Subject: welding head for small process pipe

Hello,

We build TIG welding supplies and hire out complete sets to pipe contractors. They want a clamp-on orbital head: it sits on a fixed steel pipe and carries the torch round the butt joint, with filler wire. We would take 60 a year, at a works cost under 9,000 euros each.

It must fit every pipe from 25.4 to 88.9 mm outside diameter and go on from the side with the wire still threaded. One gloved welder clamps it without tools, and a pull of 250 N must do no damage. It has to hold its own weight at any angle, on oily pipe too.

At the seam we need 60 to 120 mm/min on every size, in all positions, with a full turn and at least 15 degrees of overlap. The torch should weave up to 16 mm wide at up to 20 mm/s, and hold its arc length by itself. Wire is 0.030 or 0.035 inch, fed at up to 2.2 m/min from a standard 4 inch spool (101.6 x 45 mm, 16 mm bore, 0.95 kg full) carried on the head.

You can count on 150 mm of straight pipe on one side of the seam and 250 mm clear round the pipe's axis, apart from the side where the welder stands. There, the handle should end within 550 mm of the axis. The mass limit is 7.3 kg with a full spool, without hoses.

Our supply gives 200 A DC, argon, cooling water at 4 bar and 24 V, and already holds the motor electronics. It strikes the arc with high voltage, which must not reach the welder's hand or the electronics.

Heads come back from hire dirty and knocked about. Our fitters must be able to change a motor or a hose set without soldering.

Regards

---

**What the seam asks of the head**

The pipe's radius runs from 12.7 to 44.45 mm. The fastest turn is 120 mm/min on the smallest pipe, 120/(π × 25.4) = 1.5 rpm; the slowest is 60 mm/min on the largest, 0.21 rpm. I design for 2 rpm and 380 degrees. At 60 heads a year and 9,000 euros, moulds and casting patterns don't pay, so the pieces are milled, turned, laser-cut, coiled or printed.

**A ring with a mouth**

The ring that carries the torch must pass over the pipe sideways. A hinged ring would do it, but puts two joints into its teeth and its track. I take a C-shaped gear with a 94 mm mouth, 2.5 mm wider than the largest pipe on each side.

The gear has 180 teeth of module 1. Its mouth takes out 2 × asin(47/90) = 63 degrees of them, so a single pinion would lose the ring once a turn. Two pinions stand 80 degrees apart, and one always meshes. An 80-tooth idler and two of 52 drive both and keep them in time.

Guide rollers would each have to cross the gap. Instead a bronze tongue runs in a groove in the gear's face, and a bronze pad holds the gear down. A shim under the race sets 0.05 to 0.15 mm of play. The open gear tips a little as the mouth passes, so the ends of race and pad are ramped 1 in 8 and the gear's horns are chamfered.

**Turning it**

A full spool, 152 mm off the axis, needs 0.95 × 9.81 × 0.152 = 1.4 N m. The hoses add a drag that I can't calculate, so the drive is rated at 10 N m, 15 peak. At 2 rpm, 10 N m is 2.1 W, from a 20 W motor. Its 246:1 gearbox, a 2:1 stock bevel pair and 6:1 at the ring make 2,952:1, so even 0.21 rpm is 620 rpm at the motor, which its tachometer can regulate. Peak tooth load is 15/0.09 = 167 N, about 58 MPa at the root of an 8 mm wide pinion.

**Gripping 25 to 89 mm on one centre**

A fixed V with one moving jaw would shift the pipe's centre by (44.45 − 12.7)/sin 60° = 37 mm over the range. So two 120 degree V jaws close together, on arms whose racks share one pinion. A knob and an M6 screw set the size, and a lever with a toggle closes the jaws and goes 4 degrees past centre. The jaws' fingers interleave to reach round small pipe.

The toggle moves each jaw 18.7 mm. Freeing 25.4 pipe takes 16.4, after about 2 of spring in the arms, so little is left over; after a harder pull the knob must be turned too.

At 175 N on the lever I estimate 2,000 N a jaw. That is four contacts of 1,155 N; with friction of 0.17 on 12.7 mm radius they hold 10 N m.

At 250 N it is about 2,650 N a jaw and 7.2 kN in the screw. The screw's 4.5 mm neck then sees 453 MPa. The left arm, 26 x 5.07 mm where it crosses the other rack, sees 2,650 × 118/571 = 548 MPa. The lever, 6 x 8 mm where its taper ends, sees about 310. All three are quenched and tempered 42CrMo4, good for roughly 750 before notches and fatigue. Mild steel would yield. On larger pipe the clamp pinion meets the low rack over only 6.7 mm: 2,650/(6.7 × 1.5 × 0.3) = about 880 MPa at a tooth's root, so its teeth and the racks' are hardened.

**Weave and arc length**

The carriage runs 19.06 mm along the pipe on a preloaded size 12 guide, driven by an M6 x 1 screw. At 25 mm/s the screw turns at 1,500 rpm. The drive is rated at 50 N; carriage and torch weigh about 7 N. The thread's lead angle is only 3.4 degrees, so it locks itself.

For arc length, a straight slide would need a second guide and screw beside the torch. A swinging arm on two small bearings costs less. Its tip is 79 mm from the pivot and swings 20 degrees, 27.6 mm. The price is that the tip moves 33 degrees off the radius as drawn in, and 39 on the smallest pipe: there 1 mm of arc correction shifts it 0.8 mm along the seam.

A torsion spring always draws the arm back, so its gears stay on one flank all round the pipe. Spring, weight and hose pull need about 1.2 N m of the rated 3.1. At the 3.8 N m peak, the 17-tooth pinion carries 156 N, about 170 MPa in stainless 303.

A slot gives 20 mm of hand setting, and a second hole brings the torch 7 mm further in for pipe under 38. Lead, lag and tilt also lock by screws.

**Wire that goes round with the torch**

A spool on the handle would need a long liner wrapping round the pipe with every orbit. The spool and feeder therefore ride on the rotor. Swung in, the spool's plate leaves 83 mm of the mouth, too little for 88.9 pipe. The holder swings 66 degrees on its post and leaves 93, with the wire still threaded.

Two geared rollers with V grooves drive the wire. A 29 N spring on a 37 mm lever presses the roller, at 14 mm, with 29 × 37/14 = 77 N. The motor's 0.4 N m at 8 mm radius gives 50 N of push. At 305 degrees/s the wire runs at 2.55 m/min. Rollers and their gears are hardened stainless 420, as the gears run open and dry.

**Keeping 200 A and the arc start where they belong**

The torch body is copper, drilled for water and argon, inside a phenolic laminate block; a silicone boot covers its hose unions. A 53 mm laminate neck separates housing and handle. Inside it a laminate coupler keeps the pinion shaft and motor shaft 11.5 mm apart.

The hose bundle and the control cable are gripped by a clip on the rotor. A P-clip on the carriage holds the bundle again, so only its last short run pulls on the torch. Behind the clip they lie loose to wrap with the orbit.

**How the pieces are made**

Housing, clamp case, rotor, drum and carriage are 6061, milled and anodised. The housing's gear seats are cut in one set-up, which keeps the centres true. The rotor gear is hobbed as a full ring before its mouth is milled. Each clamp arm is one piece with its rack, hardened only at the teeth, so the arm stays tough enough to act as the clamp's spring. Covers are laser-cut sheet. The spool cover is printed in PA12.

Bought are four gearmotors (three of one 22 x 50 mm size), the bevel pair, bearings, guide, sensors, connectors, hose unions and TIG consumables.

**Assembly and repair**

The race, gear train, rotor gear and pad go into the housing from the front, then the covers, neck, motor and handle. Drum, carriage, spool holder and feeder are built on the rotor at the bench, and five screws from the rear fix it to its gear. The clamp follows as a unit, then torch and hoses. Motor and sensor leads end in keyed plugs, and the hoses screw on.

**Check against the brief**

- **Pipe range, fitted from the side with wire threaded:** met; 93 mm free for 88.9. The jaw tips clear the largest pipe by only about 1 mm a side.
- **Clamping without tools, 250 N pull:** not shown. The notch at the arm's 5 mm inner radius takes 548 MPa to about 548 × 1.5 = 820, past yield, so that radius or the section must grow and fatigue be worked out. The 880 in the hardened pinion's teeth still lacks the right arm's friction. A gloved hand on the 17 mm size knob is to be tested.
- **Holding its weight on oily pipe:** to be tested. 10 N m holds 79 N only up to 0.13 m off the axis; with the handle level on 25.4 pipe the head may need a harder pull, and there the jaws' travel ends at about 2,500 N. A slip would swing the handle down on the welder, so the jaws are of hardened stainless 420 and their faces have fine teeth along the pipe, 1 mm apart. These mark the pipe, which the buyer must allow, and how well they bite through oil is part of the test. The head's centre of mass must be worked out first.
- **Travel speed:** met, up to 160 mm/min on the smallest pipe. Holding it in all positions is to be tested: 10 − 1.4 = 8.6 N m is left for friction and hoses.
- **Overlap:** met, 20 degrees.
- **Weave:** met, 19 mm at 25 mm/s.
- **Arc length:** range met on every size, as slide and arm take the tip from 12 to 62 mm off the axis; control to be tested. I estimate the pipe's centring at 0.25 mm, worsening to 0.35 to 0.5 at 2,650 N a jaw.
- **Wire:** speed met at 2.55 m/min. Grip to be tested, as 50 N needs friction of about 0.23.
- **Straight pipe:** met, 133 mm with the weave fully out.
- **Clear radius:** met while welding, about 215 mm at the spool cover. Not shown while clamping: the open lever's tip lies about 249 mm sideways and 223 towards the handle, √(249² + 223²) = 334 mm from the axis, and the hand needs room beyond it. The buyer must say whether the welder's side is free that far; if not, the lever must change. It is already kept short, as 35 mm more would reach about 275 sideways. The price is the pull: 2,000 N a jaw takes 150 × 245/210 = 175 N instead of 150.
- **Handle:** met, 490 mm.
- **Mass:** missed. Frame 3.4, clamp 1.0, rotor 1.8, carriage and torch 0.7, spool holder 0.2 and spool 0.95 make about 8.05 kg, 0.75 kg over. The front cover is aluminium, as stainless would add 45 cm³ × 5.2 g/cm³ = 0.23 kg. I know no cheap cure for the rest: would the buyer accept 8.3 kg, as these masses are estimates?
- **200 A on the supply's water:** to be tested, once the flow through the torch tubes' 2.8 mm bores is worked out.
- **High-voltage insulation:** missed. The home switch's leads cross the neck and are its weak point. They, their plug and the switch must be insulated for the full striking voltage, which needs wider holes for the leads and a larger plug; whether such a switch fits the 3.5 mm deep recess must still be worked out. The model that follows doesn't have this insulation yet, which holds up its release. The neck, the coupler and the torch block are still to be tested at the striking voltage. So is the feed motor, which the wire reaches through metal gears.
- **Repair without soldering:** met. The motors for rotation and arc length each share a plug with a switch, so these plugs have crimped contacts; soldered ones would tie the motor to the switch. The small motors' gears are bonded to their shafts, so a fitter must warm them off and bond them to the new motor.
- **Cost:** not costed, which must be done against the 9,000 euros before release. Untooled processes, the swinging arm, the stock bevels and one small motor size serve it.

Three more points are open. The spool stands 67 mm past the torch line, so a flange of more than about 70 mm radius close behind the seam fouls it or its wire tube; I must ask the buyer whether such flanges occur. The spool also passes the sloped cover by only about 3 mm. There it can trap a finger with 15/0.19 = 79 N, so the motor electronics are set to cut out the rotation motor just above the measured running load and back it off a little, as its gearing would hold the finger fast; a snagged hose then stops the weld. The force left on a finger must be measured, and a guard added if it can injure. The ring's gear train has no seals, only close covers, so dirty heads need cleaning. Whether grit or knocks jam it is to be tested; if they do, it needs wipers or guards.

design.py (build123d, millimetres) builds the pieces and their assembly, and ends with product, the parts list, where each made piece names the folder of its shop programs. Its other words: bodies: what moves as one, the first standing still; joins: how the copies of a body hold; joints: a tree, each at 0 in the pose drawn; stops: copies that meet at the end of a range; loops: pins that close a linkage; couples: gears, screws, belts and cables; followers: pushed along until they touch; springs: their two ends; cables: drawn only; order: each copy with the way it comes from, and how far; show: about six seconds of the product at work; beside: lies by the product; yearly: how many are made in a year; spec: the ratings, loads, sizes and flows of such a product; drives: what moves each axis; tools: tool points with their payload. Part 1 of 4:

FILE: design.py
"""Clamp-on open-arc orbital TIG head for 25.4 to 88.9 pipe: rotation, oscillation, arc voltage control (AVC) and wire feed.

Z is the pipe's axis, the rear face is z = 0 and the handle points to +Y. Flat pieces keep that datum; round ones stand on their own axis.
"""
from math import acos, atan2, cos, degrees, dist, hypot, pi, radians, sin, tan

from build123d import *


def polar(r, angle, centre=(0, 0)):
    return centre[0] + r * cos(radians(angle)), centre[1] + r * sin(radians(angle))


def bearing_to(a, b):
    return degrees(atan2(b[1] - a[1], b[0] - a[0]))


def apex(a, ra, b, rb):
    """The point ra from a and rb from b, to the left of the line from a to b."""
    return polar(ra, bearing_to(a, b) + degrees(acos((ra**2 + dist(a, b) ** 2 - rb**2) / (2 * ra * dist(a, b)))), a)


def both(*spots):
    """Each spot and its mirror image across the centre line."""
    return [(side * x, *rest) for x, *rest in spots for side in (1, -1)]


RUN, SLIP, PRESS, TIGHT, RING_FIT = 0.05, 0.03, 0.03, 0.02, 0.006  # play on a shaft that runs or slips in; a pressed shaft over, a dowel's hole under, a small bearing's seat
LEAD_IN, BACKLASH = 0.3, 0.08  # every screw that is not a setting goes in with thread locker
PITCH = {2: 0.4, 2.5: 0.45, 3: 0.5, 4: 0.7, 5: 0.8, 6: 1, 8: 1.25}
CLEAR = {2: 2.4, 2.5: 2.9, 3: 3.4, 4: 4.5, 5: 5.5, 6: 6.6}
BEARINGS = {698: (8, 11.5, 19, 6), 696: (6, 8.9, 15, 5), 688: (8, 10.6, 16, 5), 686: (6, 8.2, 13, 5), 684: (4, 5.6, 9, 4)}  # bore, inner ring, outside, width
FLAT = 0.5  # depth of the flat on a D shaft

# ---- Housing and covers
HOUSING_Z, FLOOR_Z, LEDGE_Z, DECK_Z, COVER_Z, ROOF_Z = 25, 28, 30, 47.5, 50, 80
THROAT_R, GEAR_ROOM_R, ARM_END_Y, SLOPE_Y, END_WALL_Y, END_Y = 77, 92.5, 8, 162, 245, 255
END_HALF, WAIST_HALF, ARM_HALF = 31, 84.5, 95
FLANK = [(ARM_HALF, ARM_END_Y), (ARM_HALF, 86), (WAIST_HALF, 106, 10), (WAIST_HALF, SLOPE_Y)]
SLOPE, HOOD_T, HOOD_BEND_R, HOOD_GAP = 40, 2, 2, 1.8
RIDGE_Y = SLOPE_Y + (ROOF_Z - DECK_Z) / tan(radians(SLOPE))
SLOPE_UP = (0, -sin(radians(SLOPE)), cos(radians(SLOPE)))
COVER_SCREWS = both((78, 150), (78, 100), (86, 54))
HOOD_SCREWS, PILLARS = both((28.5, 248.5)), both((24.5, 208))
SLOPE_SCREWS = both((73, 171, DECK_Z + (171 - SLOPE_Y) * tan(radians(SLOPE))))
WINDOW, WINDOW_Y, SWITCH_Y, WINDOW_SCREWS = (70, 26), 97, 98.5, both((30, 89))
SWITCH, SWITCH_Z, SWITCH_SCREW = (50, 14), 46.5, (8, SWITCH_Y)
SWITCH_LEAD, SWITCH_SOCKET_AT = (-4, 101), (0, 115.5)
GRIP_AT = (ARM_HALF, 48, 36)

# ---- Rotor bearing and gear train, module 1
GEAR_Z, GEAR_TOP, GEAR_BORE_R, GROOVE, GROOVE_DEEP, HORN_CHAMFER = 33, 43, 67, (79, 85), 3.5, 0.5
TRACK_R, TRACK_Y, RAMP, SHIM_T = (THROAT_R + 0.5, 88.5), ARM_END_Y + 1, (8, 1), 0.5  # the open gear tips 0.3 in its play; race and pad each take its horn in over a ramp
RACE_Z, RACE_TOP, TONGUE_TOP, TONGUE_ANGLE, PAD_Z = LEDGE_Z + SHIM_T, GEAR_Z - RUN, GEAR_Z + 2.8, 14.5, GEAR_TOP + RUN
RACE_SCREWS = [polar(sum(GROOVE) / 2, 90 + a) for a in (-70, -35, 0, 35, 70)]
RACE_DOWELS = [polar(sum(GROOVE) / 2, 90 + a) for a in (-52, 52)]
PAD_EARS, PAD_POSTS, EAR_R = both((89, 39)), both((17, 98)), 4.8
ROTOR_TEETH, PINION_TEETH, SIDE_TEETH, CENTRE_TEETH, BEVEL_TEETH = 180, 30, 52, 80, (20, 40)
TRAIN_Z, TRAIN_W, STUD_SEAT_Z, BOSS_TOP, TRAIN_FIT = 34, 8, 35, 33.5, 0.01  # these bearings have C3 play
CIRCLIP_GROOVE, TRAIN_HUB = (20, 1.1), (24, 1.5)  # the groove is DIN 472's for a bore of 19
PINION_ANGLE = 50.01  # times the two pinions to the rotor's teeth
BEVEL_AT, HANDLE_Z, BEVEL_FOOT_Z, BRIDGE_Z = (0, 216), 52, 27.5, 71
CENTRE_AT = (0, BEVEL_AT[1] - (PINION_TEETH + CENTRE_TEETH) / 2)
PINIONS = both(polar((ROTOR_TEETH + PINION_TEETH) / 2, PINION_ANGLE))
IDLERS = both(apex(CENTRE_AT, (CENTRE_TEETH + SIDE_TEETH) / 2, PINIONS[0], (SIDE_TEETH + PINION_TEETH) / 2))
STUDS = [CENTRE_AT, *IDLERS, *PINIONS]
CARTRIDGE_Y, CARTRIDGE_L, CARTRIDGE_D, COUPLER_Y, COUPLER_L, COUPLER_PINS_Y = 245.5, 26.5, 24, 276, 30, (281, 301)
BEVEL_BACK, BEVEL_PIN_AT = (28, 18), (24.5, 15)  # from the cones' apex: pinion, wheel

# ---- Neck and handle
NECK, NECK_END_Y, FLANGE_T, NECK_PLATE = 52, 308, 7, (35, 2.5)
NECK_SCREWS, NECK_GRIP = both((20.5, 9), (20.5, -9)), 12
FLANGE_SCREWS, PLATE_SCREWS = both((21, 21), (21, -21)), both((14, 267), (14, 301))
MOTOR_SCREWS, LEAD_WAY = [polar(13, 45 + 90 * k) for k in range(4)], (0, -17.7)
HANDLE_Y, HANDLE_D, HANDLE_BORE, HANDLE_END_Y, KNURL_Y = NECK_END_Y + FLANGE_T, 45, 39, 441, (341, 430)
SPIGOT_THREAD, COLLAR_THREAD, COLLAR_D, COLLAR_Y, COLLAR_L = 42, 44, 53, 431, 18  # threads of 1 pitch
ELBOW, REACH_Y, SOCKET_Y, CAP_AT = 24, 490, 476, (41, 447)
HANDLE_SOCKET_Y = 450
HOOK_AT, HOOK_SCREWS, HOOK_TAB_T = (38, 288), [(10, 288), (20, 288)], 3

# ---- Clamp
JAW_ANGLE, JAW_X, JAW_T, JAW_H = 30, 38, 9, 23
JAW_TOE = 0.7  # each jaw is pinned toed in about its apex, so that its V aims at the axis when the arm has sprung
JAW_TRAVEL = 25.8  # each way from the drawn setting: out to pass over 88.9 pipe, and in to 2.5 past the first touch on 25.4, for the arms to spring
JAW_PINS = [(JAW_T / 2 / cos(radians(JAW_ANGLE)) - y * tan(radians(JAW_ANGLE)), y) for y in (9, 19)]
FINGER_SLOTS_Z, FINGER_W, FINGER_Y, TIP_SLOTS_Z, TIP_W, TIP_SLOT_X = (-6, 5.5), 6.25, -20, (-7.35, 7.2), 4.3, -10
CASE_HALF, CASE_Y, CASE_FLOOR_Z, KEEPER_Z, KEEPER_T, KEEPER_Y, KEEPER_HALF = 82, (76, 162), 3, 15, 1.5, (84.5, 152.5), 78
CASE_SCREWS, CASE_DOWELS = both((87, 69.5), (35, 157)), both((89.5, 78))
KEEPER_SCREWS = [(38, 105), (68, 105), (65, 149.3), (15, 149.3), (-25, 149.3)]
ARM_X, ARM_W, ARM_Z, ARM_T, ARM_DEEP, ARM_STEP_Y, CROSSING_X, CROSSING_Z = 37.3, 18, 8.9, 6, 9, 27.5, 24, 9.9
RACK_MODULE, RACK_TEETH, RACK_PINION_AT, RACK_W, RACK_HALF, RIB, RIB_OFF, PINION_JOURNAL = 1.5, 17, (17, 112), 20.5, 50, (7, 3), 23.5, 12
JAW_Z, RACK_OFF = ARM_Z + ARM_T / 2, RACK_MODULE * RACK_TEETH / 2
SIZE_Y, SIZE_Z, BUTTON_X, JOURNAL_D, JOURNAL_NECK, SIZE_THREAD_X, SIZE_END_D, SIZE_END_X = 114, 20.75, -13.5, 5.9, 4.5, (-6, 65), 4.8, 95
NUT_X, NUT_L, NUT_FOOT, NUT_Y = 29, 18, (36, 14), RACK_PINION_AT[1] + RIB_OFF
NUT_DOWELS = [(NUT_X + x, NUT_Y) for x in (-11, 11)]
SLEEVE_X, SLEEVE_D, SLEEVE_NECK, KNOB_X, KNOB_D, KNOB_T = 66, 8.2, 7, 89.5, 17, 6
LEVER_AT, CRANK, PAST_CENTRE, LEVER_SWING = (-63, SIZE_Y), 20, 4, 62
LEVER_Z, LEVER_T, LEVER_ANGLE, LEVER_L, LEVER_CURL, LEVER_PIN_D = 16.7, 8, 82, 180, (36, 62), 8  # open, the lever reaches 249 sideways
LINK_T, LINK_R, TOGGLE_PIN_D, FORK_W = 4, 5.5, 6, 4.2
CRANK_PIN = polar(CRANK, -PAST_CENTRE, LEVER_AT)
YOKE_PIN = polar(CRANK, PAST_CENTRE, CRANK_PIN)
LEVER_FORK_X, YOKE_FORK_X = LEVER_AT[0] + 9, YOKE_PIN[0] + LINK_R + 0.5
GROOVE_PIN_D, JOURNAL_GROOVE = 2.5, (2, 4.65)
GROOVE_PINS = [(BUTTON_X + JOURNAL_GROOVE[1] - RUN - GROOVE_PIN_D / 2, SIZE_Y + side * ((JOURNAL_NECK + GROOVE_PIN_D) / 2 + RUN)) for side in (1, -1)]
YOKE_STROKE = 2 * CRANK * (cos(radians(PAST_CENTRE)) - cos(radians(LEVER_SWING - PAST_CENTRE)))
LEVER_STOP = polar(6 + 2.5, LEVER_ANGLE - 90, polar(39, LEVER_ANGLE, LEVER_AT))

TURN, MOUTH, BORE_R, HUB_R, ROTOR_R, PLATE_Z, FACE_Z = -12, 94, 51, 76.5, 106, 52, 56
ROTOR = Rot(0, 0, TURN)
GEAR_SCREW_R, GEAR_SCREW_ANGLES = 72, [90 + a for a in (48, 120, 180, 240, 312)]
GEAR_SCREWS = [polar(GEAR_SCREW_R, a) for a in GEAR_SCREW_ANGLES]
GUIDE_POST, SPOOL_POST, POST_TOP = (54, 80), (-55, 73), 130
MAGNET_AT = (0, -SWITCH_Y)
SPIGOT_H = 1.2  # how deep the drum and the spool post stand in the plate
CLIP_AT, CLIP_W, CLIP_HALF, CLIP_TOP, HOSE_D, HOSE_Z, CONTROL_D, CONTROL_Z = (-102, 36.5), 14, 11.5, 95, 15, 80, 7, 62
CLIP_SCREWS, CLIP_CAP_SCREWS_Z = [(-94, CLIP_AT[1] + y) for y in (-3.6, 3.6)], (68.9, 91.5)

# ---- Oscillator
DRUM_R, DRUM_ANGLES, DRUM_WALL, DRUM_ROOF_Z, CRESCENT_Z, CRESCENT_T, CRESCENT_R = (54, 90.5), (212, 277), 2.5, 101, 112, 4, 105
CRESCENT_HOLES = [polar(77.5, 214 + 15 * k) for k in range(5)]
DRUM_SCREWS, DRUM_END, STRIP_AT = [polar(82, 205), polar(85.5, 273)], Pos(*polar(sum(DRUM_R) / 2, DRUM_ANGLES[0])) * Rot(0, 0, DRUM_ANGLES[0]), (-4, -11, 68)
GUIDE_ANGLE, RAIL_X, RAIL, RAIL_Z, RAIL_SCREWS_Z = 259, 85, (8, 12, 54.5), 56.3, (66.3, 91.3)  # a size 12 miniature guide; in its frame X points outward
RUNNER_X, RUNNER, RUNNER_Z, RUNNER_HOLES = RAIL_X - 13, (10, 27, 34.7), 56.5, (20, 15)
GUIDE, RUNNER_SCREWS = Rot(0, 0, GUIDE_ANGLE), both(*[(RUNNER_HOLES[0] / 2, RUNNER_Z + (RUNNER[2] + way * RUNNER_HOLES[1]) / 2) for way in (-1, 1)])
LEAD_SCREW_AT, POT_AT, POT_Z, STROKE = polar(67, 240), polar(82.5, 237), 80, 19.06
SMALL_MODULE, SCREW_GEAR_TEETH, TRANSFER_TEETH, TRANSFER_W, SCREW_GEAR_Z = 0.8, 24, 30, 4, 106.5
TRANSFER_SPAN = SMALL_MODULE * TRANSFER_TEETH
SLIDE_MOTOR_AT = apex(LEAD_SCREW_AT, SMALL_MODULE * SCREW_GEAR_TEETH, (0, 0), 70)
MOTOR_D, MOTOR_L, MOTOR_HOLES_R = 22, 50, 8.5
CARRIAGE_Z, CARRIAGE_TOP, CARRIAGE_BACK_X, FOOT_TOP, TAB_TOP, SHELF_Z, SHELF_TOP = 56.8, 81.5, 59, 60, 85.5, 63, 69
LIMIT_ANGLE, LIMIT_R, LIMIT_BODY, LIMIT_NOSE, LIMIT_GAP = 243.5, 86.3, (6, 18), 2.7, 0.3
LIMITS = [(CARRIAGE_Z + STROKE, -1), (CARRIAGE_TOP, 1)]  # each switch's eye and the way its body lies; it loses sight of the carriage at one end of the stroke
SOCKET_ANGLE, SOCKETS, CAN_LEAD = 214, [(14, 65), (9, 82), (9, 94)], (225, 87)  # thread and height of the sockets for the control cable, the feeder and the AVC; angle and height of the can's lead

# ---- AVC
AVC_MODULE, AVC_TEETH, AVC_GEAR_Z, AVC_GEAR_W, PIVOT, CAN_ANGLE = 0.6, (17, 81), 57, 5, (60, -71), 190
CAN_AT, CAN_D, CAN_Z, CAN_TOP = polar(AVC_MODULE * sum(AVC_TEETH) / 2, CAN_ANGLE, PIVOT), 35, 66.5, 118.5
CAN_SCREWS = [polar(14.75, a, CAN_AT) for a in (100, 280)]
BRACKET_Z, BRACKET_TOP, BRACKET_SCREWS = 106, 112, [polar(100.5, a) for a in (300, 304)]
AVC_RANGE, SECTOR_HALF, SECTOR_SPIN, AVC_MOTOR_SPIN = (-4, 16), 8 * 360 / AVC_TEETH[1], 16, 10
AVC_LIMIT_AT = polar(16, 180 + SECTOR_SPIN - SECTOR_HALF - AVC_RANGE[1], PIVOT)  # the sector's edge comes under it as the torch is fully drawn back
TORCH_ARM_Z, TORCH_ARM_TOP, TORCH_ARM_END, ARM_HUB_D, ARM_PIN_Z = 72, 78, 55, 12, 75
BIAS_WIRE, BIAS_R, BIAS_PITCH, BIAS_TURNS, BIAS_ENDS, BIAS_LEGS, BIAS_Z = 2, 7.5, 2.5, 9, (25, 280), (18, 11), 79.9  # the spring on the arm's hub; where its legs leave it
BIAS_PIN = polar(BIAS_LEGS[0] - 3, BIAS_ENDS[0] + 90, polar(BIAS_R + BIAS_WIRE / 2 + 1.5, BIAS_ENDS[0], PIVOT))
P_CLIP_ANGLE, P_CLIP_Z, P_CLIP_SCREW_Z = 297, 97, 83
SECOND_HOLE = 7  # from the first in the slide: the lock screw goes here for pipe under 38
SLIDE_TOP, SLOT_AT, SLOT_L, SLOTTED_X, SLOTTED_TOP, SLOTTED_SCREWS_X = 89, (35, 51.5), 20, (29, 60), 94, (37, 53)

# ---- Torch, in its own frame: X runs out along the electrode
TORCH = Pos(0.3, -3.6) * Rot(0, 0, 5)
TORCH_Z, TIP_X, TILT_X, LEAD_AT, PINCH_Z = 114, 22, 56, (41, 26.3), 124.5
LEAD_LAG, TILT, TILT_STOP_R = 10, (-15, 45), 8
LEAD_STOP, TILT_STOP, SPINDLE_END = (TILT_X, LEAD_AT[1]), polar(TILT_STOP_R, 270 + sum(TILT) / 2, (TILT_X, TORCH_Z)), LEAD_AT[1] + 4 + RUN
BLOCK_X, BLOCK_Y, BLOCK_Z, BLOCK_TOP, LID_T = (48, 79), (-18, 22), 104, 130, 3
TAIL_X, TAIL_Y, TAIL_TOP = (59, 77), -33, 123
BODY_X, BODY_HALF, BODY_TOP, WATER_Z = (52, 76), 11, 121, 107.5
TUBES = [(63, WATER_Z), (68, TORCH_Z), (73, WATER_Z)]  # water in, argon, water out with the welding lead
UNION_D, UNION_BORE, TUBE_L, TUBE_ROOM, UNION_L, SEAL_SEAT = 5, 2.8, 35.5, 2.6, 6, (9.6, 1.3)  # each tube ends in a union thread of M5 x 0.5
BOOT_Y, BOOT_SEAT_Y, BOOT_SEAT_TOP, BOOT_MOUTH, BOOT_WALL = (TAIL_Y, -44, -60), -36, 118, (68, 110), 1.5
LID_SCREWS = [(54, 16.5), (73, 16.5), (52.5, -14.5)]
THUMB_AT, WIRE_KNOB_AT, HOLDER_Z, NOZZLE_ARM_T = (-26, 120), (49, -26.5), (111, 117), 3
WIRE_AIM, WIRE_ANGLE, LINER_D = (17, 0), -56, 4
NOZZLE_TIP, NOZZLE_LOCK, NOZZLE_L = polar(10, WIRE_ANGLE, WIRE_AIM), polar(30, WIRE_ANGLE, WIRE_AIM), 31
HOLDER_SCREWS = [polar(r, WIRE_ANGLE + 90, NOZZLE_LOCK) for r in (12.5, 6.5)]

# ---- Wire feeder, in its own frame: the rollers' nip is the origin and the wire comes from +Y
FEEDER = Pos(-62.2, 20) * Rot(0, 0, -30)
BASE_TOP, FEED_GEAR_Z, FEED_ROOF_Z, FEED_TOP, PADS_TOP, WIRE_Z = 104, 104.8, 109.6, 116, 120, 119
FEED_TEETH, ROLLER_Z, ROLLER_TOP, FEED_GEAR_TOP = 20, 116.3, 122, 126
ROLLERS, ROLLER_BORE, ROLLER_PIN_D, GROOVE_R = both((-SMALL_MODULE * FEED_TEETH / 2, 0)), 6, 3.6, 7.52
FEEDER_CLEAR_R = 49  # about the pipe's axis: 4.5 over 88.9 pipe, for the bead
FEED_MOTOR_AT = (ROLLERS[0][0], TRANSFER_SPAN)
BASE_SCREWS = [(-21, -9), (-21.5, 36.5)]
PAD_BOLTS, MOTOR_PLATE_BOLTS = [(-19.5, 11.5), (-19.5, -11.5)], [(-19.5, 36.5), (3, 36.5)]
FEED_CAP_AT, FEED_CAP_SCREWS = (-11.8, 26.4), [(-9, 31), (-14.6, 21.8)]
GUIDE_Y, GUIDE_SCREW_X, PRESSURE_Z, SPRING_AT, SPRING_X = 14, 6.5, 112, (-23, 111), (-17, -7)
TUBE_D, TUBE_START_Y, TUBE_LEAD, TUBE_BEND, TUBE_RUN, TUBE_TOWARD = 4, 20, 9, (43, 20), 86, (-0.33, 0, 0.94)

# ---- Spool holder for a 4 inch spool (101.6 x 45, bore 16), on the rotor's axes; it swings aside on its post to let large pipe into the mouth
SPOOL_X, SPOOL_Y, SPOOL_Z, SPOOL_PLATE_T, SPOOL_COVER, SPOOL_NUT_H = -39, 138, 126, 3, (107, 55, 2.2), 10
DRAG_Z = (47.05, 48.25)  # the wave washer as fitted, along the spindle; it drags the wire by about 3 N
SPOOL_CLAMP_Z, SPOOL_CLAMP_H, SPOOL_PINCH_X, SPOOL_LUG_Y, SPOOL_PLATE_SCREWS_Y, SPOOL_RIM = 88, 12, -66.5, (72, 87.5), (76.5, 83.7), (110, 3.5)
SPOOL_SWING, SWING_PIN_ANGLE, SWING_PIN_Z, POST_FLATS = 66, 300, 91.5, 10  # swung aside it leaves 93 of the mouth


# ---------------------------------------------------------------- Sketches and features
CUT, KEEP = Mode.SUBTRACT, Mode.INTERSECT
UP, DOWN, PLUS_X, MINUS_X, PLUS_Y, MINUS_Y = (0, 0, 1), (0, 0, -1), (1, 0, 0), (-1, 0, 0), (0, 1, 0), (0, -1, 0)
FEATURES = []  # the holes, turned profiles, threads and teeth of the piece last built, for its programs
UNCUT = set()  # the kinds of feature to leave out, for the shape that a piece has before they are cut


def face_of(edges):
    face = Face(Wire(edges))
    return Sketch([face if face.normal_at().Z > 0 else -face])


def outline(*corners):
    """A polygon of corners (x, y), or (x, y, radius) where one is rounded."""
    points, path = [Vector(*c[:2]) for c in corners], []
    for k, (corner, here) in enumerate(zip(corners, points)):
        back, on = (points[k - 1] - here).normalized(), (points[(k + 1) % len(points)] - here).normalized()
        radius, half = corner[2] if len(corner) > 2 else 0, radians(back.get_angle(on)) / 2
        leg, sag = radius / tan(half), radius / sin(half) - radius
        path.append([here + back * leg, here + (back + on).normalized() * sag, here + on * leg] if radius else [here])
    lines = [Edge.make_line(a[-1], b[0]) for a, b in zip(path, path[1:] + path[:1]) if (a[-1] - b[0]).length > 1e-6]
    return face_of(lines + [Edge.make_three_point_arc(*p) for p in path if len(p) > 1])


def symmetric(*half):
    return outline(*half, *[(-x, *rest) for x, *rest in reversed(half)])


def oblong(x0, x1, y0, y1, radius=0):
    return outline((x0, y0, radius), (x1, y0, radius), (x1, y1, radius), (x0, y1, radius))


def discs(radius, *spots):
    return Sketch() + [face_of([Edge.make_circle(radius, Plane((*spot, 0)))]) for spot in spots or [(0, 0)]]


def link(a, ra, b, rb):
    """Two round ends and the tangents between them."""
    way, lean = bearing_to(a, b), degrees(acos((ra - rb) / dist(a, b)))
    p, q = [polar(ra, way + t, a) for t in (lean, 180, -lean)], [polar(rb, way + t, b) for t in (-lean, 0, lean)]
    return face_of([Edge.make_three_point_arc(*p), Edge.make_line(p[2], q[0]), Edge.make_three_point_arc(*q), Edge.make_line(q[2], p[0])])


def band(r0, r1, a0, a1, round_ends=(False, False), centre=(0, 0)):
    """A part of a ring, with square or half-round ends."""
    edges, middle, half = [], (r0 + r1) / 2, (r1 - r0) / 2
    for r, angle, way, rounded in ((r0, a0, -90, round_ends[0]), (r1, a1, 90, round_ends[1])):
        ends = polar(r0, angle, centre), polar(r1, angle, centre)
        edges.append(Edge.make_three_point_arc(*[polar(r, a, centre) for a in (a0, (a0 + a1) / 2, a1)]))
        edges.append(Edge.make_three_point_arc(ends[0], polar(half, angle + way, polar(middle, angle, centre)), ends[1]) if rounded else Edge.make_line(*ends))
    return face_of(edges)


def blended(sketch, inside=0, outside=0):
    """The sketch with its sharp inside corners, its outside corners or both rounded."""
    faces = []
    for face in sketch.faces():
        for radius, hollow in ((inside, True), (outside, False)):
            corners = []
            for vertex in face.vertices() if radius else []:
                here, edges = Vector(vertex), [e for e in face.edges() if any(v.is_same(vertex) for v in e.vertices())]
                ways = [e % 0 if (e @ 0 - here).length < 1e-4 else -(e % 1) for e in edges]
                if len(ways) == 2 and ways[0].get_angle(ways[1]) < 178 and face.is_inside(here + (ways[0] + ways[1]).normalized() * 0.02) != hollow:
                    corners.append(vertex)
            face = face.fillet_2d(radius, corners) if corners else face
        faces.append(face)
    return Sketch(faces)


def at(z, sketch, plane=Plane.XY):
    """The sketch laid on a plane at that height, facing up."""
    return Sketch([plane.offset(z) * (f if f.normal_at().Z > 0 else -f) for f in sketch.faces()])


def spot_in(frame, spot, z=None):
    """Where a spot of another frame lies."""
    place = (frame * Pos(*spot[:2], z or 0)).position
    return (place.X, place.Y) if z is None else tuple(place)


def on(z, spots):
    return [(*spot, z) for spot in spots]


def revolved(profile):
    return Solid.revolve(Face(Wire.make_polygon([(r, 0, z) for r, z in profile])), 360, Axis.Z)


def turned(*steps, bore=(), edge=LEAD_IN):
    """Revolves steps (diameter, from, to), or cones (diameter, from, to, end diameter), about Z, less the steps of the bore. Its ends get lead-ins."""
    def side(rows, way):
        points = [p for d, z0, z1, *cone in rows for p in ((d / 2, z0), ((cone or [d])[0] / 2, z1))]
        for end, sign, row in ((0, 1, rows[0]), (-1, -1, rows[-1])):
            r, z = points[end]
            if edge and len(row) == 3 and z in (steps[0][1], steps[-1][2]) and r > 0.9:
                points[slice(0, 1) if end == 0 else slice(-1, None)] = [(r + way * edge, z), (r, z + sign * edge)][::sign]
        return [p for k, p in enumerate(points) if k == 0 or p != points[k - 1]]

    outer, inner = side(steps, -1), side(bore, 1) if bore else []
    FEATURES.append(dict(kind="turned", outer=outer, inner=inner))
    low, high = steps[0][1], steps[-1][2]
    below = [(0, low), (0, inner[0][1])] if inner and inner[0][1] > low else []
    above = [(0, inner[-1][1]), (0, high)] if inner and inner[-1][1] < high else []
    profile = outer + (below + inner + above if inner else [(0, low), (0, high)])[::-1]
    add(revolved([p for k, p in enumerate(profile) if p != profile[k - 1]]))


def holes(kind, spots, way, d, depth, through, profile, **more):
    tool = revolved([(0, 0), *profile, (0, profile[-1][1] + (0 if through or kind == "seat" else profile[-1][0] * tan(radians(20))))])
    FEATURES.append(dict(kind=kind, spots=[tuple(s) for s in spots], way=tuple(way), d=d, depth=depth, through=through, **more))
    if kind not in UNCUT:
        add([Plane(spot, z_dir=way).location * tool for spot in spots], mode=CUT)


def drilled(spots, way, d, depth, through=True, sink=0):
    mouth = [(sink / 2, 0), (d / 2, (sink - d) / 2)] if sink else [(d / 2, 0)]
    holes("drill", spots, way, d, depth, through, [*mouth, (d / 2, depth)], sink=sink)


def cleared(spots, way, screw, depth):
    drilled(spots, way, CLEAR[screw], depth)


def countersunk(spots, way, screw, depth):
    """For ISO 10642 heads."""
    drilled(spots, way, CLEAR[screw], depth, sink=2.24 * screw)


def tapped(spots, way, d, depth, through=False, pitch=None):
    pitch = pitch or PITCH[d]
    core = round(d - pitch, 2 if d <= 3 else 1)
    pilot = [] if through else [(core / 2, depth), (core / 2, depth + 2 * pitch)]
    holes("tap", spots, way, d, depth, through, [(d / 2, 0), (d / 2, depth), *pilot], pitch=pitch, core=core)


def reamed(spots, way, d, depth, through=True):
    core = round(d - (0.2 if through else 0.1), 1) if d < 13 else d - 0.5
    pilot = [] if through else [(core / 2, depth), (core / 2, depth + 0.7)]
    holes("ream", spots, way, d, depth, through, [(d / 2 + LEAD_IN, 0), (d / 2, LEAD_IN), (d / 2, depth), *pilot], core=core, sink=d + 2 * LEAD_IN)


def seat(spots, way, d, depth, through=False):
    """A bored seat with a flat shoulder and a lead-in."""
    holes("seat", spots, way, d, depth, through, [(d / 2 + LEAD_IN, 0), (d / 2, LEAD_IN), (d / 2, depth)], sink=d + 2 * LEAD_IN)


def threaded(d, pitch, z0, z1, inside=False):
    FEATURES.append(dict(kind="thread", d=d, pitch=pitch, span=(z0, z1), inside=inside))


def knurled(d, z0, z1):
    FEATURES.append(dict(kind="knurl", d=d, span=(z0, z1)))


def d_section(d):
    """A shaft's section with its flat toward +X."""
    return discs(d / 2) - oblong(d / 2 - FLAT, d, -d, d)


def d_bore(d, z0, z1):
    FEATURES.append(dict(kind="broach", d=d, flat=d / 2 - FLAT, span=(z0, z1)))
    if "broach" not in UNCUT:
        extrude(at(z0, d_section(d)), z1 - z0, mode=CUT)


def flank(module, teeth, steps=3):
    """Radius and half thickness (degrees) of a 20 degree involute tooth, from root to tip."""
    pitch, involute = module * teeth / 2, lambda a: tan(a) - a
    base, root, tip = pitch * cos(radians(20)), pitch - 1.25 * module, pitch + module
    start, half = max(base, root), radians(90 / teeth) - BACKLASH / 2 / pitch + involute(radians(20))
    radii = [start + (tip - start) * (k / (steps - 1)) ** 1.3 for k in range(steps)]
    return [(root, degrees(half))] * (root < start - 0.05) + [(r, degrees(half - involute(acos(min(1, base / r))))) for r in radii]


def hobbed(module, teeth, z0, z1):
    """Cuts spur teeth about Z, one of them on +X."""
    FEATURES.append(dict(kind="hob", module=module, teeth=teeth, span=(z0, z1)))
    rows, edges = flank(module, teeth), []
    sides = [[polar(r, 360 * k / teeth + way * a) for r, a in rows][::-way] for k in range(teeth) for way in (-1, 1)]
    for k, side in enumerate(sides):
        curve, foot = (side[:3], side[2:]) if k % 2 else (side[-3:], side[:-2])
        edges += [Edge.make_three_point_arc(*curve), Edge.make_line(side[-1], sides[(k + 1) % len(sides)][0])] + ([Edge.make_line(*foot)] if len(foot) > 1 else [])
    if "hob" not in UNCUT:
        extrude(at(z0, discs(rows[-1][0] + module) - face_of(edges)), z1 - z0, mode=CUT)


def meshed(centre, teeth, other, other_teeth, other_phase):
    """The turn at which a gear's teeth stand in the gaps of another."""
    line = bearing_to(other, centre)
    return line + 180 + 180 / teeth - (other_phase - line) * other_teeth / teeth


def facing(spot, way):
    return Plane(spot, z_dir=way).location


def along_y(y, spin=0):
    """On the handle's axis: the piece's Z runs along +Y and its Y points down."""
    return Pos(0, y, HANDLE_Z) * Rot(-90, 0, 0) * Rot(0, 0, spin)


def across(y, spots):
    """Spots about the handle's axis, at that y."""
    return [(x, y, HANDLE_Z + z) for x, z in spots]


def motor_holes(centre, angle=0):
    return [polar(MOTOR_HOLES_R, angle + a, centre) for a in (0, 180)]


# ---------------------------------------------------------------- Housing, covers and gear train
def pad_ears(play=0):
    return Sketch() + [link((0.93 * x, 0.93 * y), EAR_R + play, (x, y), EAR_R + play) for x, y in PAD_EARS]


def make_housing():
    front, rear = [(60, 62.5), (85, 62.5, 16), (85, 88, 6.5), (74, 97, 3)], [(74, 158, 6.5), (66, 172, 6.5), (66, 185, 6.5), (31.5, END_WALL_Y, 6.5)]  # with bosses for the cover screws
    bay = [(74, 102.5, 3), (79.5, 109, 6.5), (79.5, 140, 6.5), (74, 146, 3)]  # for a side idler
    sump = symmetric((73, 128, 6.5), (73, 158, 6.5), (65, 172, 6.5), (65, 185, 6.5), (31, END_WALL_Y - 1, 6.5))
    with BuildPart() as housing:
        extrude(at(HOUSING_Z, symmetric(*FLANK, (END_HALF, END_Y)) - discs(THROAT_R)), ROOF_Z - HOUSING_Z)
        extrude(at(-100, outline((0, DECK_Z), (SLOPE_Y, DECK_Z), (RIDGE_Y, ROOF_Z), (0, ROOF_Z)), Plane.YZ), 200, mode=CUT)
        extrude(at(ROOF_Z - 0.5, oblong(-100, 100, 190, RIDGE_Y + 2)), 1, mode=CUT)  # relief under the cover's bend
        extrude(at(LEDGE_Z, symmetric(*front, *bay, *rear) + discs(GEAR_ROOM_R)), ROOF_Z, mode=CUT)
        extrude(at(FLOOR_Z, sump), ROOF_Z, mode=CUT)
        extrude(at(PAD_Z, pad_ears(0.2)), ROOF_Z, mode=CUT)  # the pad's four seats are cut in one set-up with the race's ledge
        extrude(at(LEDGE_Z, discs(5.5, *PAD_POSTS)), PAD_Z - LEDGE_Z)
        extrude(at(FLOOR_Z, discs(5.5, *STUDS)), STUD_SEAT_Z - FLOOR_Z)
        extrude(at(FLOOR_Z, discs(5.5, *CASE_SCREWS[2:]) + link(LEVER_AT, 7.5, IDLERS[1], 6) + symmetric((31, 200, 7), (31, 214, 7), (9, 230, 7))), BOSS_TOP - FLOOR_Z)
        extrude(at(FLOOR_Z, discs(4.5 - SLIP, *PILLARS)), BRIDGE_Z + 2 - FLOOR_Z)
        seat(on(BOSS_TOP, [BEVEL_AT]), DOWN, 19 + RING_FIT, BOSS_TOP - BEVEL_FOOT_Z)
        drilled(on(BEVEL_FOOT_Z, [BEVEL_AT]), DOWN, 15, 0.5, through="flat")
        reamed(on(STUD_SEAT_Z, STUDS), DOWN, 8 - TIGHT, STUD_SEAT_Z - HOUSING_Z)
        reamed(on(HOUSING_Z, [LEVER_AT]), UP, LEVER_PIN_D, BOSS_TOP - HOUSING_Z)
        reamed(on(HOUSING_Z, CASE_DOWELS), UP, 5 + TIGHT, 6.5, through=False)
        reamed(on(LEDGE_Z, RACE_DOWELS), DOWN, 3 - TIGHT, LEDGE_Z - HOUSING_Z)
        countersunk(on(HOUSING_Z, RACE_SCREWS), UP, 3, LEDGE_Z - HOUSING_Z)
        tapped(on(HOUSING_Z, CASE_SCREWS[:2]), UP, 4, 9)
        tapped(on(HOUSING_Z, CASE_SCREWS[2:]), UP, 4, BOSS_TOP - HOUSING_Z, through=True)
        tapped(on(PAD_Z, PAD_EARS + PAD_POSTS), DOWN, 3, 8.5)
        tapped(on(DECK_Z, COVER_SCREWS), DOWN, 3, 7)
        tapped(on(ROOF_Z, HOOD_SCREWS), DOWN, 3, 7.5)
        tapped(on(BRIDGE_Z + 2, PILLARS), DOWN, 3, 12.5)
        tapped(SLOPE_SCREWS, [-v for v in SLOPE_UP], 3, 5.5)
        reamed(across(END_Y, [(0, 0)]), MINUS_Y, CARTRIDGE_D, END_Y - END_WALL_Y)
        tapped(across(END_Y, NECK_SCREWS), MINUS_Y, 4, END_Y - END_WALL_Y, through=True)
        drilled(across(END_Y, [LEAD_WAY]), MINUS_Y, 4, END_Y - END_WALL_Y)
        tapped([GRIP_AT], MINUS_X, 6, 11.6)
    return housing.part


def window(play):
    return Pos(0, WINDOW_Y) * oblong(-WINDOW[0] / 2 - play, WINDOW[0] / 2 + play, -WINDOW[1] / 2 - play, WINDOW[1] / 2 + play, 3 + play)


def switch_plan(play):
    ends = both(((SWITCH[0] - SWITCH[1]) / 2, SWITCH_Y))
    return link(ends[0], SWITCH[1] / 2 + play, ends[1], SWITCH[1] / 2 + play)


def make_front_cover():
    with BuildPart() as cover:
        extrude(at(DECK_Z, symmetric(*FLANK) - discs(THROAT_R) - window(0.5)), COVER_Z - DECK_Z)
        countersunk(on(COVER_Z, COVER_SCREWS), DOWN, 3, COVER_Z - DECK_Z)
    return cover.part


def make_window_plate():
    with BuildPart() as plate:
        extrude(at(DECK_Z, window(0) - switch_plan(0.8)), COVER_Z - DECK_Z)
        countersunk(on(COVER_Z, WINDOW_SCREWS), DOWN, 3, COVER_Z - DECK_Z)
    return plate.part


def sloped_cover_legs():
    """Where the bend begins, its half width there, and the sloping leg's length and half width at its foot."""
    setback, taper = HOOD_BEND_R * tan(radians(SLOPE / 2)), (WAIST_HALF - END_HALF) / (END_Y - SLOPE_Y)
    leg = (ROOF_Z - DECK_Z) / sin(radians(SLOPE)) - setback - HOOD_GAP
    return RIDGE_Y + setback, END_HALF + (END_Y - RIDGE_Y) * taper, leg, WAIST_HALF - HOOD_GAP * taper


def make_sloped_cover():
    bend_y, half, leg, foot = sloped_cover_legs()
    bend_axis = Axis((0, bend_y, ROOF_Z - HOOD_BEND_R), PLUS_X)
    with BuildPart() as cover:
        extrude(at(ROOF_Z, symmetric((half, bend_y), (END_HALF, END_Y))), HOOD_T)
        revolve(at(-bend_y, oblong(-half, half, ROOF_Z, ROOF_Z + HOOD_T), Plane.XZ), bend_axis, SLOPE)
        extrude(at(ROOF_Z, symmetric((foot, bend_y - leg), (half, bend_y))).rotate(bend_axis, SLOPE), HOOD_T)
        cleared(on(ROOF_Z, HOOD_SCREWS + PILLARS), UP, 3, HOOD_T)
        cleared(SLOPE_SCREWS, SLOPE_UP, 3, HOOD_T)
    return cover.part


def track():
    """The plan of the faces that the rotor gear runs between."""
    return band(*TRACK_R, 0, 180) - oblong(-100, 100, -10, TRACK_Y)


def ramps(z, way):
    """Takes a wedge off both ends of the face at z, which looks up (1) or down (-1)."""
    length, drop = RAMP
    extrude(at(-100, outline((TRACK_Y + length, z), (TRACK_Y - length, z), (TRACK_Y - length, z - 2 * way * drop)), Plane.YZ), 200, mode=CUT)


def make_race_shim():  # cut from sheet of 0.3 to 0.6; the one goes in that leaves the gear 0.05 to 0.15 of play
    with BuildPart() as shim:
        extrude(at(LEDGE_Z, track()), SHIM_T)
        cleared(on(RACE_Z, RACE_SCREWS + RACE_DOWELS), DOWN, 3, SHIM_T)
    return shim.part


def make_race():
    with BuildPart() as race:
        extrude(at(RACE_Z, track()), RACE_TOP - RACE_Z)
        ramps(RACE_TOP, 1)
        extrude(at(RACE_Z, band(GROOVE[0] + RUN, GROOVE[1] - RUN, TONGUE_ANGLE, 180 - TONGUE_ANGLE, (True, True))), TONGUE_TOP - RACE_Z)  # the tongue; past the ramps its round ends lead the groove in
        tapped(on(RACE_Z, RACE_SCREWS), UP, 3, TONGUE_TOP - RACE_Z, through=True)
        reamed(on(RACE_Z, RACE_DOWELS), UP, 3 + TIGHT, TONGUE_TOP - RACE_Z)
    return race.part


def make_thrust_pad():
    thick = DECK_Z - PAD_Z
    with BuildPart() as pad:
        extrude(at(PAD_Z, blended(track() + (oblong(-36, 36, 50, 108, 4) - discs(80)) + pad_ears(), inside=2.1)), thick)
        ramps(PAD_Z, -1)
        extrude(at(PAD_Z, discs(TRACK_R[1] + 4.2) - discs(TRACK_R[1])), 0.6, mode=CUT)  # clear of the teeth
        extrude(at(SWITCH_Z, switch_plan(0.2)), thick, mode=CUT)
        countersunk(on(DECK_Z, PAD_EARS), DOWN, 3, thick)
        countersunk(on(SWITCH_Z, PAD_POSTS), DOWN, 3, SWITCH_Z - PAD_Z)
        tapped(on(DECK_Z, WINDOW_SCREWS), DOWN, 3, thick, through=True)
        tapped(on(SWITCH_Z, [SWITCH_SCREW]), DOWN, 3, SWITCH_Z - PAD_Z, through=True)
        drilled(on(SWITCH_Z, [SWITCH_LEAD]), DOWN, 4, SWITCH_Z - PAD_Z)
    return pad.part


def make_gear_stud():
    with BuildPart() as stud:
        turned((8 + RING_FIT, 0, 15.5), (10, 15.5, 17.3))
    return stud.part


def idler(teeth, lightening=0, count=0):
    """Its bearing lies between a shoulder and a circlip."""
    (groove_d, groove_w), (hub_d, hub_h), clip = CIRCLIP_GROOVE, TRAIN_HUB, 1 + BEARINGS[698][3]
    with BuildPart() as gear:
        turned((teeth + 2, 0, TRAIN_W), (hub_d, TRAIN_W, TRAIN_W + hub_h), bore=[(16.5, 0, 1), (19 - TRAIN_FIT, 1, clip), (groove_d, clip, clip + groove_w), (19 - TRAIN_FIT, clip + groove_w, TRAIN_W + hub_h)])
        hobbed(1, teeth, 0, TRAIN_W)
        if lightening:
            drilled(on(TRAIN_W, [polar(hub_d / 2 + 0.5 + lightening / 2, 360 * k / count) for k in range(count)]), DOWN, lightening, TRAIN_W)
    return gear.part


def make_centre_idler():
    return idler(CENTRE_TEETH, 22, 6)


def make_side_idler():
    return idler(SIDE_TEETH, 9.5, 9)


def make_drive_pinion():
    return idler(PINION_TEETH)


def make_bevel_shaft():  # its bearings are pressed on first, and slip into H7 seats in the housing and the bridge
    wheel_z = HANDLE_Z + 8
    with BuildPart() as shaft:
        turned((8 + TRAIN_FIT, BEVEL_FOOT_Z, BOSS_TOP), (11, BOSS_TOP, TRAIN_Z), (PINION_TEETH + 2, TRAIN_Z, TRAIN_Z + TRAIN_W), (12, TRAIN_Z + TRAIN_W, wheel_z),
               (10 - SLIP, wheel_z, BRIDGE_Z), (8 + TRAIN_FIT, BRIDGE_Z, BRIDGE_Z + 5))
        hobbed(1, PINION_TEETH, TRAIN_Z, TRAIN_Z + TRAIN_W)
        reamed([(5, 0, HANDLE_Z + BEVEL_PIN_AT[1])], MINUS_X, 3 - TIGHT, 10)
    return shaft.part


def make_bridge():
    with BuildPart() as bridge:
        extrude(at(BRIDGE_Z, symmetric((31, 202, 4), (31, 215, 4), (9, 229, 6))), ROOF_Z - BRIDGE_Z)
        seat(on(BRIDGE_Z, PILLARS), UP, 9, 2)
        seat(on(BRIDGE_Z, [BEVEL_AT]), UP, 16 + RING_FIT, 5)
        drilled(on(BRIDGE_Z + 5, [BEVEL_AT]), UP, 13, ROOF_Z - BRIDGE_Z - 5)
        cleared(on(BRIDGE_Z + 2, PILLARS), UP, 3, ROOF_Z - BRIDGE_Z - 2)
    return bridge.part


def make_cartridge():  # carries the pinion shaft and centres the neck
    collar = END_Y - CARTRIDGE_Y
    with BuildPart() as cartridge:
        turned((CARTRIDGE_D - SLIP, 0, collar), (29, collar, collar + 3), (CARTRIDGE_D - SLIP, collar + 3, CARTRIDGE_L),
               bore=[(15 - RING_FIT, 0, 5), (12.5, 5, CARTRIDGE_L - 5), (15 - RING_FIT, CARTRIDGE_L - 5, CARTRIDGE_L)])
    return cartridge.part


def make_pinion_shaft():  # measured from the bevels' apex
    head = CARTRIDGE_Y + CARTRIDGE_L - BEVEL_AT[1]
    with BuildPart() as shaft:
        turned((6 + RING_FIT, 15, head), (8.8, head, head + 14))
        reamed([(3, 0, BEVEL_PIN_AT[0])], MINUS_X, 2, 6)
        reamed([(4.4, 0, COUPLER_PINS_Y[0] - BEVEL_AT[1])], MINUS_X, 3 - TIGHT, 8.8)
    return shaft.part


def make_coupler():  # insulates the motor; a slot at each end for a cross pin
    first, second = (y - COUPLER_Y for y in COUPLER_PINS_Y)
    with BuildPart() as coupler:
        turned((20, 0, COUPLER_L))
        extrude(at(0, oblong(-11, 11, -1.55, 1.55)), first + 1.7, mode=CUT)
        extrude(at(second - 1.7, oblong(-1.55, 1.55, -11, 11)), COUPLER_L, mode=CUT)
        drilled([(0, 0, 0)], UP, 8.9, 10.5, through=False)
        drilled([(0, 0, COUPLER_L)], DOWN, 6.1, 9, through=False)
    return coupler.part


# ---------------------------------------------------------------- Neck and handle
def make_neck():
    length, top = NECK_END_Y - END_Y, HANDLE_Z + NECK / 2
    with BuildPart() as neck:
        extrude(at(-NECK_END_Y, oblong(-NECK / 2, NECK / 2, HANDLE_Z - NECK / 2, top, 1.5), Plane.XZ), length)
        extrude(at(top - NECK_PLATE[1], oblong(-NECK_PLATE[0] / 2 - 0.15, NECK_PLATE[0] / 2 + 0.15, END_Y, NECK_END_Y)), 5, mode=CUT)
        extrude(at(HANDLE_Z + 6, oblong(-9, 9, 274, 298, 4.5)), NECK, mode=CUT)  # way to the coupler
        seat(across(END_Y, [(0, 0)]), PLUS_Y, 29.2, 3)
        reamed(across(END_Y + 3, [(0, 0)]), PLUS_Y, CARTRIDGE_D, length - 3)
        drilled(across(NECK_END_Y, NECK_SCREWS), MINUS_Y, 7.5, length - NECK_GRIP, through="flat")
        cleared(across(END_Y, NECK_SCREWS), PLUS_Y, 4, NECK_GRIP)
        drilled(across(END_Y, [LEAD_WAY]), PLUS_Y, 3, length / 2)
        drilled(across(NECK_END_Y, [LEAD_WAY]), MINUS_Y, 3, length / 2)
        tapped(across(NECK_END_Y, FLANGE_SCREWS), MINUS_Y, 4, 11)
        tapped(on(top - NECK_PLATE[1], PLATE_SCREWS), DOWN, 3, 8.5)
        tapped(on(HANDLE_Z - NECK / 2, HOOK_SCREWS), UP, 3, 8.5)
    return neck.part


def make_neck_plate():
    top = HANDLE_Z + NECK / 2
    with BuildPart() as plate:
        extrude(at(top - NECK_PLATE[1], oblong(-NECK_PLATE[0] / 2, NECK_PLATE[0] / 2, END_Y + 0.2, NECK_END_Y - 0.2)), NECK_PLATE[1])
        countersunk(on(top, PLATE_SCREWS), DOWN, 3, NECK_PLATE[1])
    return plate.part


def make_handle_flange():
    with BuildPart() as flange:
        turned((73, 0, FLANGE_T), (SPIGOT_THREAD - 1.4, FLANGE_T, FLANGE_T + 2), (SPIGOT_THREAD, FLANGE_T + 2, FLANGE_T + 10),
               bore=[(16, 0, FLANGE_T), (32.2, FLANGE_T, FLANGE_T + 10)])
        threaded(SPIGOT_THREAD, 1, FLANGE_T + 2, FLANGE_T + 10)
        extrude(at(0, discs(40) - oblong(-NECK / 2, NECK / 2, -NECK / 2, NECK / 2, 2)), FLANGE_T, mode=CUT)
        cleared(on(0, FLANGE_SCREWS), UP, 4, FLANGE_T)
        countersunk(on(0, MOTOR_SCREWS), UP, 3, FLANGE_T)
        drilled([(LEAD_WAY[0], -LEAD_WAY[1], 0)], UP, 2, FLANGE_T + 10)
    return flange.part


def make_handle():
    length = HANDLE_END_Y - HANDLE_Y
    with BuildPart() as handle:
        turned((HANDLE_D, 0, length - 9.5), (COLLAR_THREAD - 1.4, length - 9.5, length - 7.5), (COLLAR_THREAD, length - 7.5, length),
               bore=[(SPIGOT_THREAD, 0, 10.5), (SPIGOT_THREAD + 0.4, 10.5, 12.5), (HANDLE_BORE, 12.5, length)])
        threaded(SPIGOT_THREAD, 1, 0, 10.5, inside=True)
        threaded(COLLAR_THREAD, 1, length - 7.5, length)
        knurled(HANDLE_D, *(y - HANDLE_Y for y in KNURL_Y))
    return handle.part


def make_end_collar():
    lip = HANDLE_END_Y + 4 - COLLAR_Y
    with BuildPart() as collar:
        turned((47, 0, 4, COLLAR_D - 2), (COLLAR_D - 2, 4, 8), (COLLAR_D, 8, COLLAR_L - 2), (COLLAR_D, COLLAR_L - 2, COLLAR_L, COLLAR_D - 4),
               bore=[(HANDLE_D + 0.3, 0, 2), (COLLAR_THREAD, 2, lip - 4), (COLLAR_THREAD + 0.4, lip - 4, lip), (31.3, lip, COLLAR_L)])
        threaded(COLLAR_THREAD, 1, 2, lip - 4, inside=True)
    return collar.part


def make_elbow():
    length, socket = REACH_Y - HANDLE_END_Y, SOCKET_Y - HANDLE_END_Y
    with BuildPart() as elbow:
        turned((HANDLE_BORE - 0.1, -3, 0), (42.5, 0, 4), (31, 4, length - 3), (31, length - 3, length, 25))
        extrude(at(4, discs(20) - oblong(-ELBOW / 2, ELBOW / 2, -ELBOW / 2, ELBOW / 2)), length, mode=CUT)
        drilled([(0, 0, -3)], UP, 13, socket + 11.5, through=False)
        tapped([(ELBOW / 2, 0, socket)], MINUS_X, 16, 7, pitch=1)
    return elbow.part


def make_hook_tab():
    with BuildPart() as tab:
        extrude(at(HANDLE_Z - NECK / 2 - HOOK_TAB_T, link(HOOK_SCREWS[0], 6, HOOK_AT, 6)), HOOK_TAB_T)
        cleared(on(HANDLE_Z - NECK / 2, HOOK_SCREWS), DOWN, 3, HOOK_TAB_T)
        cleared(on(HANDLE_Z - NECK / 2, [HOOK_AT]), DOWN, 4, HOOK_TAB_T)
    return tab.part


def make_hook_post():
    with BuildPart() as post:
        turned((8, 0, 15), (12, 15, 18), (12, 18, 19.5, 9))
        tapped([(0, 0, 0)], UP, 4, 8.5)
    return post.part


# ---------------------------------------------------------------- Clamp
def rack_edges(side):
    """The near (1) or far (-1) rack's pitch line, and the least and greatest y of its plan."""
    line = RACK_PINION_AT[1] - side * RACK_OFF
    return line, *sorted((line + side * RACK_MODULE, line - side * RACK_W))


def rib(side, half, play=0):
    """The rib that guides the near (1) or far (-1) rack, or with play the groove for it."""
    y = RACK_PINION_AT[1] - side * RIB_OFF
    return oblong(-half, half, y - RIB[0] / 2 - play, y + RIB[0] / 2 + play, 1)

def make_clamp_case():
    (_, near, near_tips), (_, far_tips, far), end, island = rack_edges(1), rack_edges(-1), RACK_HALF + JAW_TRAVEL, RACK_PINION_AT[0] + RACK_OFF + 3
    plan = symmetric((CASE_HALF - 1.5, CASE_Y[0], 4.5), (CASE_HALF - 1.5, 63.5, 4), (94.5, 63.5, 4), (94.5, 83, 4), (CASE_HALF, 93, 4.5), (CASE_HALF, CASE_Y[1], 5))
    well = outline((-end, near - 0.5, 3.2), (end, near - 0.5, 3.2), (end, near_tips + 0.5, 3.2), (island, near_tips + 0.5, 2), (island, far_tips - 0.5, 2), (end, far_tips - 0.5, 3.2),
                   (end, far + 0.5, 3.2), (-end, far + 0.5, 3.2))
    wall_x, wall_y = KEEPER_HALF + 0.5, KEEPER_Y[1] + 0.5
    with BuildPart() as case:
        extrude(plan, HOUSING_Z)
        extrude(at(KEEPER_Z, outline((-wall_x, 50), (wall_x, 50), (wall_x, wall_y, 4.5), (-42, wall_y, 2), (-42, 170), (-100, 170), (-100, KEEPER_Y[0]), (-wall_x, KEEPER_Y[0], 2))), HOUSING_Z, mode=CUT)
        extrude(at(JAW_Z - ARM_DEEP / 2 - SLIP, oblong(-end, end, 60, near + 5)), HOUSING_Z, mode=CUT)  # the arms slide on this sill
        extrude(at(CASE_FLOOR_Z, well), HOUSING_Z, mode=CUT)
        extrude(at(CASE_FLOOR_Z, rib(1, end - 6.5) + rib(-1, end - 6.5)), RIB[1])
        extrude(at(CASE_FLOOR_Z, oblong(island + 3, end - 2, 109, far_tips - 3, 3.2)), HOUSING_Z, mode=CUT)
        extrude(at(SIZE_Z - SLEEVE_NECK / 2 - 0.1, oblong(KEEPER_HALF, 90, SIZE_Y - SLEEVE_NECK / 2 - 0.1, SIZE_Y + SLEEVE_NECK / 2 + 0.1)), HOUSING_Z, mode=CUT)  # keeps the knob in place
        reamed(on(CASE_FLOOR_Z, [RACK_PINION_AT]), DOWN, PINION_JOURNAL, CASE_FLOOR_Z)
        reamed(on(KEEPER_Z, [LEVER_STOP]), DOWN, 5 - TIGHT, 8, through=False)
        reamed(on(HOUSING_Z, CASE_DOWELS), DOWN, 5 - TIGHT, 8, through=False)
        tapped(on(KEEPER_Z, KEEPER_SCREWS), DOWN, 3, 6)
        countersunk(on(0, CASE_SCREWS), UP, 4, HOUSING_Z)
    return case.part


def rack_gaps(side):
    """The gaps of the near (1) or far (-1) rack, along X."""
    return [RACK_PINION_AT[0] + (k - (side < 0) / 2 - 6.5) * RACK_MODULE * pi for k in range(14 + (side < 0))]


def make_clamp_pinion():  # its journals run in the case's floor and the keeper
    low, high = CASE_FLOOR_Z + 0.1, KEEPER_Z - 0.1
    with BuildPart() as pinion:
        turned((PINION_JOURNAL - 0.13, 0.1, low), (RACK_MODULE * (RACK_TEETH + 2), low, high), (PINION_JOURNAL - 0.13, high, KEEPER_Z + KEEPER_T), edge=0.2)
        hobbed(RACK_MODULE, RACK_TEETH, low, high)
    return pinion.part


def jaw_frame(side):
    """Where the right (1) or left (-1) jaw sits on its arm."""
    return Pos(side * JAW_X, 0, JAW_Z) * Rot(0, 90 - side * 90, 0) * Rot(0, 0, -JAW_TOE)


def jaw_pins(side):
    return [spot_in(jaw_frame(side), spot) for spot in JAW_PINS]


def jaw_arm(side):
    """An arm in one piece with its near (1) or far (-1) rack, which has its teeth toward the pinion and a groove beneath."""
    (line, y0, y1), near, z0, top = rack_edges(side), rack_edges(1)[1], CASE_FLOOR_Z + SLIP, KEEPER_Z - SLIP
    inner, outer, heel_y = ARM_X - ARM_W / 2, ARM_X + ARM_W / 2, (THROAT_R, KEEPER_Y[0] - 0.5)
    root = [(RACK_HALF, y1, 3), (inner, y1)] if side > 0 else [(RACK_HALF, y1, 3), (-RACK_HALF, y1, 3), (-RACK_HALF, y0, 3), (CROSSING_X, y0, 5), (CROSSING_X, 90, 20), (inner, 70, 20)]
    plan = outline(*[(side * x, *rest) for x, *rest in [(inner, 18, 5), (36.3, 4.2), (43, 4.2, 2), (outer, 30, 20), (outer, 58, 20), (RACK_HALF, 74, 20), *root]])
    length = lambda start, end: plan & oblong(-60, 60, start, end)
    rack = outline((-RACK_HALF, y0, 3), (RACK_HALF, y0, 3), (RACK_HALF, y1, 3), (-RACK_HALF, y1, 3))
    wide, narrow = (RACK_MODULE * pi / 4 + BACKLASH / 2 + k * RACK_MODULE * tan(radians(20)) for k in (1.5, -1.25))
    gap = symmetric((narrow, line - side * 1.25 * RACK_MODULE), (wide, line + side * 1.5 * RACK_MODULE))
    with BuildPart() as arm:
        extrude(at(CROSSING_Z, length(heel_y[0], y1)), top - CROSSING_Z)
        extrude(at(ARM_Z, length(0, ARM_STEP_Y)), ARM_T)
        extrude(at(JAW_Z - ARM_DEEP / 2, length(ARM_STEP_Y, near - 0.5 if side < 0 else heel_y[1])), ARM_DEEP)
        extrude(at(top, length(*heel_y)), HOUSING_Z - SLIP - top)  # the heel slides under the housing, and keeps the head square to the pipe
        extrude(at(z0, rack), CROSSING_Z - 0.1 * (side > 0) - z0)  # the near rack is kept low, for the left arm to pass over
        if side > 0:
            extrude(at(JAW_Z - ARM_DEEP / 2, length(heel_y[0], y1)), top - JAW_Z + ARM_DEEP / 2)
            extrude(at(JAW_Z - ARM_DEEP / 2, outline((inner - 4, y0 + 1), (inner - 4, y0), (inner, y0, 3.2), (inner, y0 - 4), (outer, y0 - 4), (outer, y0 + 1))), CROSSING_Z - 0.1 - JAW_Z + ARM_DEEP / 2)
        extrude(at(z0, rib(side, CASE_HALF, SLIP)), RIB[1] + 0.1, mode=CUT)
        if side < 0:
            reamed(on(top, NUT_DOWELS), DOWN, 6 - TIGHT, top - z0 - RIB[1] - 0.1)
            tapped(on(top, [(NUT_X, NUT_Y)]), DOWN, 5, top - z0 - RIB[1] - 0.1, through=True)
        if "hob" not in UNCUT:
            extrude(at(z0, Sketch() + [Pos(x, 0) * gap for x in rack_gaps(side)]), KEEPER_Z, mode=CUT)
        reamed(on(ARM_Z, jaw_pins(side)), UP, 4 + TIGHT, ARM_T)
    return arm.part


def make_right_arm():
    return jaw_arm(1)


def make_left_arm():
    return jaw_arm(-1)


def make_jaw():
    """A 120 degree V with its apex on the origin. Turned over for the other side, its fingers pass between those of its mate."""
    lean, back, half = tan(radians(JAW_ANGLE)), JAW_T / cos(radians(JAW_ANGLE)), JAW_H / 2
    plan = outline((0, 0, 11), (-31 * lean, -31, 1), (-31 * lean, -37, 1), (back - 37 * lean, -37, 6), (back, 0, 24), (back - 26.5 * lean, 26.5, 6), (-24.5 * lean, 26.5, 1), (-24.5 * lean, 24.5, 1))
    with BuildPart() as jaw:
        extrude(at(-half, plan), JAW_H)
        if "hob" not in UNCUT:
            for way in (1, -1):  # fine teeth along the pipe, to bite through oil; their crests lie in the V's faces
                gap = outline((-0.48, 0.03 * way), (0.48, 0.03 * way), (0, -0.45 * way))
                extrude(at(-JAW_H, Sketch() + [Rot(0, 0, 120 * way) * Pos(k, 0) * gap for k in range(7, 27)]), 2 * JAW_H, mode=CUT)
        extrude(at(-ARM_T / 2 - RUN, oblong(-20, 20, 3.7, 30)), ARM_T + 2 * RUN, mode=CUT)
        for z in FINGER_SLOTS_Z:
            extrude(at(z, oblong(-20, 20, -40, FINGER_Y)), FINGER_W, mode=CUT)
        for z in TIP_SLOTS_Z:
            extrude(at(z, oblong(-20, TIP_SLOT_X, 0, 30)), TIP_W, mode=CUT)  # the upper tips pass each other too
        reamed(on(half, JAW_PINS), DOWN, 4 - TIGHT, JAW_H)
    return jaw.part
